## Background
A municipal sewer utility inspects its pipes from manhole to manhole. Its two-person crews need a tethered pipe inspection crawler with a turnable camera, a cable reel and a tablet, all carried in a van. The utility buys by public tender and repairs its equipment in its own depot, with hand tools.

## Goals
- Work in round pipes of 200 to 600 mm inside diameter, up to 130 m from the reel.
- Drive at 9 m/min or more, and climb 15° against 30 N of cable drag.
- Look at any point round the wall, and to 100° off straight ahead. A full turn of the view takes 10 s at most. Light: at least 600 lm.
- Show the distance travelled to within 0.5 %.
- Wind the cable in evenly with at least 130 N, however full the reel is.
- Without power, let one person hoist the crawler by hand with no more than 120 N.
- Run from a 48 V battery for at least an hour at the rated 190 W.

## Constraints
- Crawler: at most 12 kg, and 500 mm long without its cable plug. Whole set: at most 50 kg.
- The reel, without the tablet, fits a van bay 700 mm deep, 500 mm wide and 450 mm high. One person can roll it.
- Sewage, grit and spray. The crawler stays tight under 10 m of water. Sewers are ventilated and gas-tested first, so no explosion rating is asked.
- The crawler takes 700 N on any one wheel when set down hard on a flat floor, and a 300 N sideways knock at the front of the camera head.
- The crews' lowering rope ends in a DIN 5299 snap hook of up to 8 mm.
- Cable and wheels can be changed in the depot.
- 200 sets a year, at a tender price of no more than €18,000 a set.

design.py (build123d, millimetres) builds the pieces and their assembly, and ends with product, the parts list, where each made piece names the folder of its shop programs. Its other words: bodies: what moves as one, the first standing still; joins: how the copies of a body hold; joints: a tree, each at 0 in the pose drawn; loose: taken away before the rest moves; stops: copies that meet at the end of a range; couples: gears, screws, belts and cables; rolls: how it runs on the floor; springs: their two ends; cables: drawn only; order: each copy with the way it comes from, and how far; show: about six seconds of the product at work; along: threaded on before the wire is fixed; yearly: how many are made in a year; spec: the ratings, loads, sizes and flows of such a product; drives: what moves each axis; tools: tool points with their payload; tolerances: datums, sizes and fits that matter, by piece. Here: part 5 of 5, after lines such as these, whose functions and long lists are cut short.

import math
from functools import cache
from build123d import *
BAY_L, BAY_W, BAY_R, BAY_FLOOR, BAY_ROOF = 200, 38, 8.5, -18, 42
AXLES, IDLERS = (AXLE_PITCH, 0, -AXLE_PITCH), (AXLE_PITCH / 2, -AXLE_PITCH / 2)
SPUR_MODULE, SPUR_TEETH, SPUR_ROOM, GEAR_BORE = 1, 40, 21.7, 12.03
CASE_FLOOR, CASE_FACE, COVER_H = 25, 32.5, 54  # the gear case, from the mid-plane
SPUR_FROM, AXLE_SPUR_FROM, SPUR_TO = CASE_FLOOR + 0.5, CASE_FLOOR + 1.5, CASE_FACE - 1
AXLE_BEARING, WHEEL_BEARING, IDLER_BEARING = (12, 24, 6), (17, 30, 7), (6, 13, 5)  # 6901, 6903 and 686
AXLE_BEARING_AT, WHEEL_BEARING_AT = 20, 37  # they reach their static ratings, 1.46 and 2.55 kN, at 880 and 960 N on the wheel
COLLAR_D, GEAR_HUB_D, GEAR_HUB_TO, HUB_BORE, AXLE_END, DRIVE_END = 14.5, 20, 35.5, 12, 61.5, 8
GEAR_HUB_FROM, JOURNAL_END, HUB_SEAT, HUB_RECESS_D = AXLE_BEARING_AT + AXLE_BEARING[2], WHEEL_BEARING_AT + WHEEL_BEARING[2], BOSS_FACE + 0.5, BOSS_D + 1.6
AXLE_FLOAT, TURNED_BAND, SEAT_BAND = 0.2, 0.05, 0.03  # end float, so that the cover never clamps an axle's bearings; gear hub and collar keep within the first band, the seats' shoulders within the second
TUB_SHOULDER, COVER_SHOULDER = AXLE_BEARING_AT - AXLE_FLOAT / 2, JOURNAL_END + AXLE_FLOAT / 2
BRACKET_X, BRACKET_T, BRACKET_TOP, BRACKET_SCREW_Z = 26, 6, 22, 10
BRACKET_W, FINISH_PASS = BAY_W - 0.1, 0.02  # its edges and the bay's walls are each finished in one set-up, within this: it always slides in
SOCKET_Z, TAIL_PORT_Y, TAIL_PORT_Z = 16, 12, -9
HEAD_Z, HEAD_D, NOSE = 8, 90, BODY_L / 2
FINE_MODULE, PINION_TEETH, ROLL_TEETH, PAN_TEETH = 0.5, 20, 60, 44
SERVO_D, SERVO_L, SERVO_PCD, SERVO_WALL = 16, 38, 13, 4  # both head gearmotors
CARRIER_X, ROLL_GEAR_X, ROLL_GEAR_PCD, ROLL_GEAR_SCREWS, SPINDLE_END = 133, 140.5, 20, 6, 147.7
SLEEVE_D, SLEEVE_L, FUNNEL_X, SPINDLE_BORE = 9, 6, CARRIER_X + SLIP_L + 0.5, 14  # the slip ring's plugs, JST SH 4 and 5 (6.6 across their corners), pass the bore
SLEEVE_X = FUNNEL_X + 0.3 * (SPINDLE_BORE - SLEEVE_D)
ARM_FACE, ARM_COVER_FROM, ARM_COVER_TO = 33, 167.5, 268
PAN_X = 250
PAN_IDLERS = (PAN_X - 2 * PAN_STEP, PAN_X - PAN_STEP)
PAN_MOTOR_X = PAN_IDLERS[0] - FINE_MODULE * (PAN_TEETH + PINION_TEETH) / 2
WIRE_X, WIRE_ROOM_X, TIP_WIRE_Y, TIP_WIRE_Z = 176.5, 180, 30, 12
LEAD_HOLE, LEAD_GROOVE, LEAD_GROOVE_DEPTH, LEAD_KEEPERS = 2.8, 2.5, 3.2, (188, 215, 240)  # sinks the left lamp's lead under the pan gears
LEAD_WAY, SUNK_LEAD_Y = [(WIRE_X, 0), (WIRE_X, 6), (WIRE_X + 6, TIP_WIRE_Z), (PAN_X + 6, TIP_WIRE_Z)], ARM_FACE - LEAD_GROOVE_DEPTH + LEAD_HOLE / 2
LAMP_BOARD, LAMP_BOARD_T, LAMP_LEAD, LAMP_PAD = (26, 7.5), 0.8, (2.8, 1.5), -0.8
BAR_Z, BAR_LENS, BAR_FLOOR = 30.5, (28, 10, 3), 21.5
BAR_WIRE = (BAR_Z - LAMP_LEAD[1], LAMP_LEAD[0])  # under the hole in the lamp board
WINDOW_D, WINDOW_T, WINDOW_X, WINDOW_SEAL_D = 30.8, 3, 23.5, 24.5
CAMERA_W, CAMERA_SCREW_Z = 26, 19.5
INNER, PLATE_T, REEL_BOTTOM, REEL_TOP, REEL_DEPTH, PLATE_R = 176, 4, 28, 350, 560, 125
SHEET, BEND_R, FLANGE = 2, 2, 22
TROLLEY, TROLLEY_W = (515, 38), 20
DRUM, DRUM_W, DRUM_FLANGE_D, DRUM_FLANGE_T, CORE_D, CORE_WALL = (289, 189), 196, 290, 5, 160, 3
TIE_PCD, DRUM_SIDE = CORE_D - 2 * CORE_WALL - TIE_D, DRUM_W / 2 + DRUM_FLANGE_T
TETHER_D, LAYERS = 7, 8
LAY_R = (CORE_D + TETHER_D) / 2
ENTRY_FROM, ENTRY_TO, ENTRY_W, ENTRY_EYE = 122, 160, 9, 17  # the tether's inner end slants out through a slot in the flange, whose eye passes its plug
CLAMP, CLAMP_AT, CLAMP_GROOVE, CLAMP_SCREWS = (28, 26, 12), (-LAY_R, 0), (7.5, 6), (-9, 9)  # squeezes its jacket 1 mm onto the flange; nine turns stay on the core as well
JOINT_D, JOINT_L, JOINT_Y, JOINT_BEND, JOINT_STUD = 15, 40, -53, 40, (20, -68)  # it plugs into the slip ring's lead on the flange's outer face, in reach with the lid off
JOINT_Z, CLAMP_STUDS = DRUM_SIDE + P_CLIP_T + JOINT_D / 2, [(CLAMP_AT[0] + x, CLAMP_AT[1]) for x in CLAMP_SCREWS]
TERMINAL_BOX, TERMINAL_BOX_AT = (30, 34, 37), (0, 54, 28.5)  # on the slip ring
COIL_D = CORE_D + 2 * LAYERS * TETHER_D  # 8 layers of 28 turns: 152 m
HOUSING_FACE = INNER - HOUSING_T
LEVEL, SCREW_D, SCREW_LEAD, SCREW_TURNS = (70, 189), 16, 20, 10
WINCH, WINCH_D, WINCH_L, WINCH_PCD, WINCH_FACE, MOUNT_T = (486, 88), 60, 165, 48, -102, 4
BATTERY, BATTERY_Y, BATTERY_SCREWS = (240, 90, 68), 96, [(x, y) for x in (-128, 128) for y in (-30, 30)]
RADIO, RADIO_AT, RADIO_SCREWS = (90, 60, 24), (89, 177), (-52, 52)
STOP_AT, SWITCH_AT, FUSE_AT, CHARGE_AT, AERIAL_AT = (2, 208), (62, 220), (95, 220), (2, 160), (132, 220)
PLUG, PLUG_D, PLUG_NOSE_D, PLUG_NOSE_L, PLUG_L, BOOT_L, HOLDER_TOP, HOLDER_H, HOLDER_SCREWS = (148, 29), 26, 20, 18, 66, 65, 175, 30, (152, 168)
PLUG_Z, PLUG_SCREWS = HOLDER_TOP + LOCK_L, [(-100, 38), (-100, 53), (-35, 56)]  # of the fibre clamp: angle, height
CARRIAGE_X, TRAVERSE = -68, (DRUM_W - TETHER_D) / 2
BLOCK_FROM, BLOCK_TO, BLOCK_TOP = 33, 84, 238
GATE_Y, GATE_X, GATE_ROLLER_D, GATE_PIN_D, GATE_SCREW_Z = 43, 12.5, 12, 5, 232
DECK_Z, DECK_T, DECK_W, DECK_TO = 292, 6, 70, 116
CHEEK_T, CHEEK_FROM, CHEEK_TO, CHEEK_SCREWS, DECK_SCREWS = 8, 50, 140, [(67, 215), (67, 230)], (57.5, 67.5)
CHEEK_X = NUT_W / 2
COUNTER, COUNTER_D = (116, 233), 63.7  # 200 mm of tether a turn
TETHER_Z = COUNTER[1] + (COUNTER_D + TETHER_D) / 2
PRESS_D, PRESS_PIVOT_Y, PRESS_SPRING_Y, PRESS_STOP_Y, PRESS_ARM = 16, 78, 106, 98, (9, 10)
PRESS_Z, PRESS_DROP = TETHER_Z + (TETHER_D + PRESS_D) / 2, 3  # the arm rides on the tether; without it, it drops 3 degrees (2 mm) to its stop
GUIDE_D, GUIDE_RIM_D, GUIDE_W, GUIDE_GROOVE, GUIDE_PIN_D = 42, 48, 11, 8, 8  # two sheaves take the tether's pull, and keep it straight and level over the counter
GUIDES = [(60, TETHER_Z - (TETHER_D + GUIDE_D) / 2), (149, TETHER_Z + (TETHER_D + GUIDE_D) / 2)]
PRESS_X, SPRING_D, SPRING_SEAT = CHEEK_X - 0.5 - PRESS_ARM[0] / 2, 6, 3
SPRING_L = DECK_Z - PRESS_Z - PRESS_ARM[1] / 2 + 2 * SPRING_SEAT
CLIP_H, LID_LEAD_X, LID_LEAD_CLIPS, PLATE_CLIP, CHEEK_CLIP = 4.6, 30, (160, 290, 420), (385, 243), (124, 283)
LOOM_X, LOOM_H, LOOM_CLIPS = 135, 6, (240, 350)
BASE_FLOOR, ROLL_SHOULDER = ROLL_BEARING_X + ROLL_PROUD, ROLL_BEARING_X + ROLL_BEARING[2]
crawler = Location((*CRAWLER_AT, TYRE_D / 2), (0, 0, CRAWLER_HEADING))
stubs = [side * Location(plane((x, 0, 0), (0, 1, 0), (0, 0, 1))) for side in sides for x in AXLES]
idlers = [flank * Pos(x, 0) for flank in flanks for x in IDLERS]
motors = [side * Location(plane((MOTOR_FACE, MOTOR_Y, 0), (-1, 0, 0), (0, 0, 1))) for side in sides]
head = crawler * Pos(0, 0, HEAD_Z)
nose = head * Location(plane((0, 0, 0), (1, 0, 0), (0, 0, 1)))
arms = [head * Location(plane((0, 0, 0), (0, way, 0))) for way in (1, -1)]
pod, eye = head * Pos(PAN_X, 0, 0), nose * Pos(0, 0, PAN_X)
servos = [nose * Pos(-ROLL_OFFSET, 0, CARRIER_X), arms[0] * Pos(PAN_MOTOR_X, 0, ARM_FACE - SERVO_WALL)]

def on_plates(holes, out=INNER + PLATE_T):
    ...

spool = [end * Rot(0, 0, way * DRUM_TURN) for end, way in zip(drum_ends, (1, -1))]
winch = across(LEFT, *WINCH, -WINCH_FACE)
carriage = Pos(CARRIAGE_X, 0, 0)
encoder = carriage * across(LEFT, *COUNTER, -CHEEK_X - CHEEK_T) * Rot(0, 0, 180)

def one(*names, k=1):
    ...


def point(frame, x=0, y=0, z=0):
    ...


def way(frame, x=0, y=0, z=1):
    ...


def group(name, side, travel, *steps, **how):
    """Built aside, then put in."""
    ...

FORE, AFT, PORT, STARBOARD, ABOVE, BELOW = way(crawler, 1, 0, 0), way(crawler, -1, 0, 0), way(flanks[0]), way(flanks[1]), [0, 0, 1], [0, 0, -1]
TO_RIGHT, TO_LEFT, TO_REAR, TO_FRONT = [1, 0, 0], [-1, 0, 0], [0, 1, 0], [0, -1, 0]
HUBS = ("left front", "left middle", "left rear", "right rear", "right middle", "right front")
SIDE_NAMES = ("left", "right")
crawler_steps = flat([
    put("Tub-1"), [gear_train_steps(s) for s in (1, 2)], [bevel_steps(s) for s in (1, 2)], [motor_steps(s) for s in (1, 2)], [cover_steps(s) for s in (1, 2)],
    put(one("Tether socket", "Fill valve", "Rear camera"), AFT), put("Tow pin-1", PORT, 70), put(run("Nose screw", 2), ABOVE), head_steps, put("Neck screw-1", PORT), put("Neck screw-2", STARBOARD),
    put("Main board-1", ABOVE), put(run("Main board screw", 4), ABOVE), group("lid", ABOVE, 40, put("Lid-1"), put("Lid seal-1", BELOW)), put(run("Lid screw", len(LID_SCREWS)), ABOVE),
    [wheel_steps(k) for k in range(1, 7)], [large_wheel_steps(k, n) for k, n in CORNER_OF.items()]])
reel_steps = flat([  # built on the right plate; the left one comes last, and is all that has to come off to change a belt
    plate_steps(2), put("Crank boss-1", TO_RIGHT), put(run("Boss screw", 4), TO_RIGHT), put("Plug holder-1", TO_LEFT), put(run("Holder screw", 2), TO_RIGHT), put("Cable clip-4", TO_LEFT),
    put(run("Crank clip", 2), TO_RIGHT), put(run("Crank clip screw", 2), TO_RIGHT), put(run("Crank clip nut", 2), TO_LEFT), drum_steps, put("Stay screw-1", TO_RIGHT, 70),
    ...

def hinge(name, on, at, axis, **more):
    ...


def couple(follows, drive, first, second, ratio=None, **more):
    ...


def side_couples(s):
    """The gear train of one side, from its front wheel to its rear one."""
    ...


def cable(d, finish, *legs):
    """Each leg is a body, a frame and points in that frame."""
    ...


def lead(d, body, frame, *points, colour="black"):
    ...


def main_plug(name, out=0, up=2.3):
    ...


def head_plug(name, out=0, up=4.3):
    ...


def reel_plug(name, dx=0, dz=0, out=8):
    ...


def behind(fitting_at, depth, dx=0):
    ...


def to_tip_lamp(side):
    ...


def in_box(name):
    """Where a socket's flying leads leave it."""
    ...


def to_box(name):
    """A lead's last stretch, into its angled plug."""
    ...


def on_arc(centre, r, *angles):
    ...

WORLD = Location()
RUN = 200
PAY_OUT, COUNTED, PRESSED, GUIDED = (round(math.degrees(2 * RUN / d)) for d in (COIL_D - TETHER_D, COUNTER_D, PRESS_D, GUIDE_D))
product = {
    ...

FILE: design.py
    "joints": [
        *[hinge(f"{name} wheel", "chassis", point(at, z=CASE_FACE), PORT) for name, at in zip(HUBS, stubs)],
        *[hinge(f"idler {k}", "chassis", point(at, z=SPUR_TO), PORT) for k, at in enumerate(idlers, 1)],
        *[hinge(f"{name} motor", "chassis", point(at), way(at, z=-1)) for name, at in zip(SIDE_NAMES, motors)],
        hinge("head roll", "chassis", point(nose, z=ROLL_SHOULDER), FORE, moves="fork"),
        hinge("roll motor", "chassis", point(servos[0]), FORE),
        hinge("pan", "fork", point(pod), PORT, moves="pod", range=[-120, 120]),
        hinge("pan motor", "fork", point(servos[1]), PORT),
        *[hinge(f"pan idler {k}", "fork", point(arms[0], x, 0, ARM_FACE), PORT) for k, x in enumerate(PAN_IDLERS, 1)],
        # No guide joins the two: the reel stands on the floor, and the crawler drives up to 145 m away from it on the tether
        {"name": "pay out", "type": "slide", "on": "chassis", "moves": "reel", "at": [0, 0, 0], "axis": AFT, "range": [0, 2 * RUN], "loose": True},
        hinge("drum", "reel", (0, *DRUM), TO_RIGHT),
        hinge("drum motor", "reel", point(winch), TO_RIGHT),
        hinge("level screw", "reel", (0, *LEVEL), TO_RIGHT),
        {"name": "carriage", "type": "slide", "on": "reel", "moves": "carriage", "at": [CARRIAGE_X, *LEVEL], "axis": TO_RIGHT, "range": [-TRAVERSE - CARRIAGE_X, TRAVERSE - CARRIAGE_X]},
        hinge("counter wheel", "carriage", point(encoder), TO_RIGHT),
        hinge("press arm", "carriage", point(carriage, PRESS_X, PRESS_PIVOT_Y, PRESS_Z), TO_RIGHT, range=[-PRESS_DROP, 3]),
        hinge("press roller", "press arm", point(carriage, 0, COUNTER[0], PRESS_Z), TO_RIGHT),
        *[hinge(f"gate roller {k}", "carriage", point(carriage, x, GATE_Y, BLOCK_TOP), ABOVE) for k, x in ((1, GATE_X), (2, -GATE_X))],
        *[hinge(f"guide roller {k}", "carriage", point(carriage, 0, *at), TO_RIGHT) for k, at in enumerate(GUIDES, 1)],
        *[hinge(f"trolley wheel {k}", "reel", point(at), TO_RIGHT) for k, at in enumerate(on_plates([TROLLEY], INNER - TROLLEY_W / 2), 1)],
    ],
    "stops": [{"joint": "press arm", "at": -PRESS_DROP, "between": ["Press arm-1", "Arm stop-1"]}],
    "springs": [{"copy": "Press spring-1", "from": ["press arm", point(carriage, PRESS_X, PRESS_SPRING_Y, DECK_Z + SPRING_SEAT - SPRING_L)],
                 "to": ["carriage", point(carriage, PRESS_X, PRESS_SPRING_Y, DECK_Z + SPRING_SEAT)]}],
    "couples": [
        *side_couples(1), *side_couples(2),
        couple("roll motor", "head roll", "Pinion-1", "Roll gear-1", -ROLL_TEETH / PINION_TEETH),
        couple("pan idler 2", "pan", "Pan idler-2", "Pan gear-1", -1), couple("pan idler 1", "pan idler 2", "Pan idler-1", "Pan idler-2", -1),
        couple("pan motor", "pan idler 1", "Pinion-2", "Pan idler-1", -PAN_TEETH / PINION_TEETH),
        couple("drum motor", "drum", "Motor pulley-1", "Drum pulley-1", belt="Drive belt-1"), couple("level screw", "drum", "Screw pulley-1", "Timing pulley-1", belt="Level belt-1"),
        couple("carriage", "level screw", "Screw nut-1", "Reversing screw-1", SCREW_LEAD / 360, unit=True),  # 7 mm a turn of the drum; it reverses by itself at each end
    ],
    "drives": [
        # 1.4 N m and 64 rpm at the gearmotor, 2:1 through the bevels: 32 rpm, 11 m/min and 90 N, against 52 N of weight on a 30 degree slope and 30 N of drag.
        *[{"joint": f"{name} front wheel", "by": one("Drive motor", "Drive motor shaft", k=s), "rated": 2.5, "peak": 5, "speed": 192} for s, name in enumerate(SIDE_NAMES, 1)],
        # 0.3 N m and 23 rpm at the gearmotor; 3:1 to the roll, 2.2:1 to the pan
        {"joint": "head roll", "by": one("Head motor", "Head motor shaft"), "rated": 0.8, "peak": 1.2, "speed": 45},
        {"joint": "pan", "by": one("Head motor", "Head motor shaft", k=2), "rated": 0.5, "peak": 0.8, "speed": 45},
        # 8 N m and 83 rpm at the gearmotor, 60:21 through the belt: 150 N and 24 m/min on the full drum, 240 N and 15 m/min on the empty one
        # The freewheel lets motor and brake pull and hold the tether, but never push it off the drum: to pay out, the motor runs ahead and the crawler draws what it needs.
        # Without power the crank is pushed onto the shaft, and winds in past motor and brake: 92 N at its grip hoist the 104 N crawler on the full drum, and 64 N drag it with its wheels locked
        {"joint": "drum", "by": one("Drum motor", "Drum motor shaft"), "rated": 20, "peak": 30, "speed": 174, "brake": True},
    ],
    "tools": [{"on": "Camera-1", "at": point(eye, z=WINDOW_X), "payload_kg": 0}],
    "rolls": {"along": FORE, "wheels": [["left front wheel", "Tyre-1"], ["right front wheel", "Tyre-4"]]},  # the rear wheels are geared to these, and roll as well
    # Supply rails
    #   48 V, 8 A: battery > fuse > main switch > reel board. Through the stop button it feeds the drum motor (2.6 A, 4 A peak) and the tether (1.3 A, 2.4 A peak)
    #   Behind the stop button a 47 ohm chopper on the reel board takes what the lowering motor gives back, from 57 V and up to 69 W
    #   The tether's two power cores have 4 ohms together: 43 V reach the crawler at its 55 W, and 38 V at its 92 W peak
    #   12 V, 1 A and 5 V, 0.1 A: converters on the reel board, ahead of the stop button, for the radio, the video receiver, the controller and the length encoder
    #   24 V, 4 A: converter on the main board, from the tether, for the wheel motors (0.7 A each, 1.4 A peak)
    #   12 V, 2.2 A: converter on the main board, for the head motors (0.2 A each, 0.6 A peak), the cameras (0.35 A) and the lamps' driver (0.6 A)
    #   1 A at 5.8 V: AL8860 on the head board, for the four lamp boards: eight LEDs of 110 lm, about 700 lm past the lenses
    #   3.3 V, 0.1 A and 0.03 A: regulators on the main and the head board, for their controllers, the tilt and pressure sensors, the video driver and the head motors' encoders
    # Drivers and inputs
    #   wheel motors and their Hall encoders: built-in drivers; speed, direction and pulses on main board J3 and J4
    #   roll motor and encoder: DRV8871 on the main board, J5. The roll's zero comes from the two tilt sensors, one on the main board and one on the head board
    #   head board: supply on J1, serial line and video on J2, from main board J6 by way of the roll slip ring. Pan motor and encoder: DRV8871 on the head board, J3
    #   camera and bar lamps: head board J4; video, zoom and focus: J5; both through the hollow trunnion. Tip lamps: head board J6 and J7. Rear camera: main board J2
    #   drum motor and brake: built-in driver; power on reel board J3, speed, direction, brake and pulses on J4. The brake shuts without power; its knob in the rear panel lifts it
    #   length encoder: reel board J7. Radio: reel board J6, a JST PH, which the tether's XH plug doesn't fit
    #   stop button: one contact on reel board J2, in the live core of all drives; the other on J8, in the line that lifts the brake, which so shuts whatever the rail or the controller does
    #   battery, drum power, drum control, encoder and tether reach the reel board through coded plugs on the control box
    #   tether: 48 V, RS-485 and video on a pair each, from reel board J5 through the drum's slip ring; its plug is parked, and screws onto the crawler's tail
    #   an SM712 beside the tether's plug on each board takes static and surges off the RS-485 pair
    #   video: balanced, from a THS4521 on the main board to an AD8130 on the reel board, which rejects the 4.8 V that the power return drops
    "cables": [
        lead(4, "chassis", crawler, (-119, 0, SOCKET_Z), (-108, 0, SOCKET_Z + 1), (-96, 3.5, 22.5), main_plug("tether", 10), main_plug("tether", 4)),
        lead(1.5, "chassis", crawler, *[(x, -TAIL_PORT_Y, z) for x, z in ((-119, TAIL_PORT_Z), (-103, TAIL_PORT_Z), (-96, -2), (-95.5, 16), (-92, 24))], main_plug("rear camera", 10), main_plug("rear camera", 4)),
        *[lead(2.5, "chassis", crawler, (way * 86, -3, 13), (way * 85, -3, 26), (way * 75, -3, 37.5), main_plug(name, 9, 14.5), main_plug(name, 2.5, 11.5), main_plug(name, 0, 6))
          for way, name in ((1, "left motor"), (-1, "right motor"))],
        lead(2, "chassis", crawler, (101, 0, -4.3), (100.5, -2, 7), (97, -6, 18), (92, -8.5, 24.5), main_plug("roll motor", 10), main_plug("roll motor", 3)),
        lead(3, "chassis", crawler, (CARRIER_X - 1.5, 0, HEAD_Z), (120, 0, HEAD_Z + 0.5), (105, 3, 17), (95, 5.5, 24), main_plug("head", 10), main_plug("head", 3)),
        *[lead(1.8, "fork", head, (SLEEVE_X + SLEEVE_L, 0, z), (WIRE_X - 8, 0, z), (WIRE_X - 2.3, -2.3, z - 0.4), (WIRE_X, -8, z - 0.8), (WIRE_X, -29, z - 0.8), (WIRE_X + 1.8, -34.3, z), (WIRE_X + 6, -36.2, 3 * z),
               head_plug(name, -3, 1.6)) for name, z in (("power", -1), ("signals", 1))],

        lead(1.5, "fork", head, (PAN_MOTOR_X - 4, ARM_FACE - SERVO_WALL - SERVO_L, 0), (PAN_MOTOR_X - 4, -33, 0), (PAN_MOTOR_X - 2.5, -38.8, -0.5), (PAN_MOTOR_X + 2, -40.8, -2), head_plug("pan motor", -4, 6.2), head_plug("pan motor")),
        *[cable(1.5, "black rubber", ("fork", head, head_plug(name), head_plug(name, 4, 6.2), (PAN_X - 6, -40.6, z), (PAN_X - 1.8, -38.8, z), (PAN_X, -34.5, z)), ("pod", head, (PAN_X, -22, z), (PAN_X, -CAMERA_W / 2, z)))
          for name, z in (("pod", -0.9), ("video", 0.9))],
        lead(1.2, "fork", head, head_plug("right lamp", 3, 1.6), (245, -35.5, 11.5), (252, -33.3, TIP_WIRE_Z), *to_tip_lamp(-1)),
        lead(1.2, "fork", head, head_plug("left lamp"), head_plug("left lamp", -5, 6), (184, -40, 3.2), (WIRE_X + 2, -37.5, 3.2), (WIRE_X, -32, 2.6), (WIRE_X, 26, 2.6), (WIRE_X, 30.3, 3.8), (WIRE_X + 0.6, SUNK_LEAD_Y, 6.4),
             (WIRE_X + 6, SUNK_LEAD_Y, TIP_WIRE_Z - 0.4), *[(x, SUNK_LEAD_Y, TIP_WIRE_Z) for x in (*LEAD_KEEPERS, PAN_X)], *to_tip_lamp(1)),
        *[lead(1.2, "pod", eye, *[(way * x, way * y, z) for x, y, z in ((CAMERA_W / 2, 4, 14), (19, 4, 14.4), (25, 3.4, 14.4), (28.2, 2.9, 15.8), (*BAR_WIRE, 18.5), (*BAR_WIRE, BAR_FLOOR + LAMP_BOARD_T))]) for way in (1, -1)],

        cable(TETHER_D, "#e8430f rubber", ("carriage", carriage, *[(0, *at) for at in on_arc(DRUM, (COIL_D + TETHER_D) / 2 - 1, 90, 106, 122) + on_arc(GUIDES[1], (GUIDE_D + TETHER_D) / 2, -58, -74, -90)],
                                           *[(0, y, TETHER_Z) for y in (COUNTER[0], GUIDES[0][0])], (0, GATE_Y, 270), (12, 17, 282)),
              ("reel", WORLD, (-22, 8, 316), (16, 10, 346), (85, 14, 371), (134, 24, 352), (*PLUG, PLUG_Z + PLUG_L + BOOT_L + 8), (*PLUG, PLUG_Z + PLUG_L + BOOT_L))),
        lead(TETHER_D, "drum", spool[1], *[(*on_arc((0, 0), LAY_R, ENTRY_FROM + (ENTRY_TO - ENTRY_FROM) * k / 4)[0], (DRUM_W - TETHER_D) / 2 + rise) for k, rise in enumerate((0, 0, 1.7, 6, 10.3, 12), -1)],
             *[(-LAY_R, y, DRUM_SIDE + TETHER_D / 2) for y in (CLAMP[1] / 2, 0, -CLAMP[1] / 2)],
             *[(*at, JOINT_Z - drop) for at, drop in zip(on_arc((JOINT_BEND - LAY_R, JOINT_Y + JOINT_BEND), JOINT_BEND, 200, 225, 250), (4, 2, 0.3))], (-JOINT_L, JOINT_Y, JOINT_Z), colour="#e8430f"),
        lead(5, "drum", spool[1], *[(*at, JOINT_Z + k) for k, at in enumerate(on_arc((JOINT_L, JOINT_Y / 2), -JOINT_Y / 2, *range(-90, 91, 30)))], (23, 0, HOUSING_FACE - 44.5)),
        lead(5, "reel", WORLD, *[(150, DRUM[0] + TERMINAL_BOX[0] / 2 + dy, DRUM[1] + TERMINAL_BOX_AT[1]) for dy in (0, 12)], *[(INNER - CLIP_H, PLATE_CLIP[0] + dy, PLATE_CLIP[1]) for dy in (-20, 0, 20)],
             (169, 430, 243), (162, 445, 238), *to_box("tether")),
        lead(4, "reel", WORLD, in_box("tether"), (122, 495, 201.5), (110, 501, 199), (70, 494, 190), (20, 489, 186), reel_plug("tether", 12, -8, 32), reel_plug("tether", 0, 0, 18), reel_plug("tether")),
        # the battery's cable has two cores for the load and two for the charger
        lead(6, "reel", WORLD, (110, BATTERY_Y + BATTERY[1] / 2, 45), (115, 175, 42), *[(LOOM_X, y + dy, REEL_BOTTOM + SHEET + LOOM_H) for y in LOOM_CLIPS for dy in (-12, 12)], (LOOM_X, 390, 48),
             (131, 425, 68), (126, 447, 100), *to_box("battery")),
        lead(2.5, "reel", WORLD, in_box("battery"), (120, 495, 174), (108, 492, 198), (98, 489, 213), behind(FUSE_AT, 39, 2), behind(FUSE_AT, 32, 2), colour="red"),
        lead(2.5, "reel", WORLD, behind(FUSE_AT, 32, -3), behind(FUSE_AT, 40, -6), behind(FUSE_AT, 44, -16), behind(SWITCH_AT, 38, 6), behind(SWITCH_AT, 26, 3), colour="red"),
        lead(2.5, "reel", WORLD, behind(SWITCH_AT, 26, -3), behind(SWITCH_AT, 38, -8), (30, 491, 223), (-20, 492, 224), reel_plug("battery", 5, 0, 30), reel_plug("battery", -2.5, 0, 12), colour="red"),
        lead(2.5, "reel", WORLD, in_box("battery"), (116, 496, 168), (70, 489, 174), (0, 486, 178), (-40, 488, 208), reel_plug("battery", 3, -2, 28), reel_plug("battery", 2.5, 0, 12)),
        lead(3, "reel", WORLD, in_box("battery"), (116, 497, 163), (60, 497, 160), behind(CHARGE_AT, 36, 14), behind(CHARGE_AT, 24), behind(CHARGE_AT, 14)),
        *[lead(2.5, "reel", WORLD, (STOP_AT[0] - 11, 499, STOP_AT[1] + dx), (-30, 498, 214 + dx), (-85, 492, 214 + dx), reel_plug("stop", 5 + dx, -1, 28), reel_plug("stop", dx, 0, 12), colour="red") for dx in (-2.5, 2.5)],
        lead(2.5, "reel", WORLD, (STOP_AT[0] - 11, 506, STOP_AT[1]), (-30, 506, 210), (-55, 505, 207), (-95, 502, 205), reel_plug("brake stop", 9, -10, 25), reel_plug("brake stop", 1, -1, 19), reel_plug("brake stop")),
        lead(4, "reel", WORLD, reel_plug("drum power", out=10), reel_plug("drum power", -1.5, 1, 17), (-126.5, 492, 160), in_box("drum power")),
        lead(3, "reel", WORLD, reel_plug("drum control", out=10), reel_plug("drum control", -4, 3, 20), (-109, 500, 171), (-124, 495, 184), in_box("drum control")),
        lead(3, "reel", WORLD, reel_plug("encoder"), reel_plug("encoder", 1, 3, 17), (-129, 494, 210), in_box("encoder")),
        *[lead(d, "reel", WORLD, (x, WINCH[0] - 4, WINCH[1] + WINCH_D / 2), (x - 3, 474, 138), (x - 20, 454, z), (-40, 451, z + rise), *to_box(name))
          for name, d, x, z, rise in (("drum power", 5, 30, 146, 0), ("drum control", 4, 52, 155, 9))],
        lead(4, "reel", WORLD, reel_plug("radio"), reel_plug("radio", 5, 1, 20), reel_plug("radio", 22, 3, 23), (24, 514, 177), (RADIO_AT[0] - RADIO[0] / 2, 517, 177)),
        lead(2, "reel", WORLD, (118, 516, RADIO_AT[1] + RADIO[1] / 2), (119, 513, 215), behind(AERIAL_AT, 24, -7), behind(AERIAL_AT, 18), behind(AERIAL_AT, 10)),
        # 135 mm hang free between the cheek's clip and the lid's, which lie 115 apart at either end of the stroke
        cable(4, "black rubber", ("carriage", carriage, *[(CHEEK_X + CHEEK_T + CLIP_H, CHEEK_CLIP[0], z) for z in (COUNTER[1] + 17, 275, 291)], (34, 127, 304)),
              ("reel", WORLD, (-21, 131, 306), (-6, 133, 296), (12, 134, 296), (26, 134, 311), (LID_LEAD_X, 136, 333),
               *[(LID_LEAD_X, y + dy, REEL_TOP - SHEET - CLIP_H) for y in LID_LEAD_CLIPS for dy in (-8, 8)], (LID_LEAD_X - 3, 442, 342.5), (5, 454, 338), (-85, 452, 318), (-122, 451, 283), *to_box("encoder"))),
    ],
    "order": [*crawler_steps, *group("reel", TO_REAR, 200, *reel_steps)],
    "show": [
        {"light": True, "seconds": 0.5},
        {"move": {"roll": RUN, "pay out": RUN, "drum": PAY_OUT, "counter wheel": COUNTED, "press roller": -PRESSED, "guide roller 1": GUIDED, "guide roller 2": -GUIDED}, "seconds": 2},
        {"move": {"pan": 110}, "seconds": 1},
        {"move": {"head roll": 360}, "seconds": 2},
        {"move": {"pan": 0}, "seconds": 0.8},
    ],
    "tolerances": {"Tub": {"features": [{"at": [BRACKET_X, y * BAY_W / 2, BRACKET_TOP], "place": FINISH_PASS} for y in (1, -1)]
                           + [{"at": [x, y * TUB_SHOULDER, AXLE_BEARING[1] / 2 - 1], "place": SEAT_BAND} for x in AXLES for y in (1, -1)]},
                   "Side cover": {"features": [{"at": [x, WHEEL_BEARING[1] / 2 - 1, COVER_SHOULDER], "place": SEAT_BAND} for x in AXLES]},
                   "Axle gear": {"features": [{"at": [-(GEAR_BORE + COLLAR_D) / 4, 0, GEAR_HUB_FROM], "place": TURNED_BAND}]},
                   **{name: {"features": [{"at": [-(WHEEL_BEARING[0] + GEAR_HUB_D) / 4, 0, WHEEL_BEARING_AT], "place": TURNED_BAND}]} for name in ("Axle", "Drive axle")},
                   "Motor bracket": {"features": [{"at": [x * BRACKET_W / 2, 0, BRACKET_X], "place": FINISH_PASS} for x in (1, -1)]}},
    "spec": {"grams": 45000, "volts": 48, "watts": 190},
}
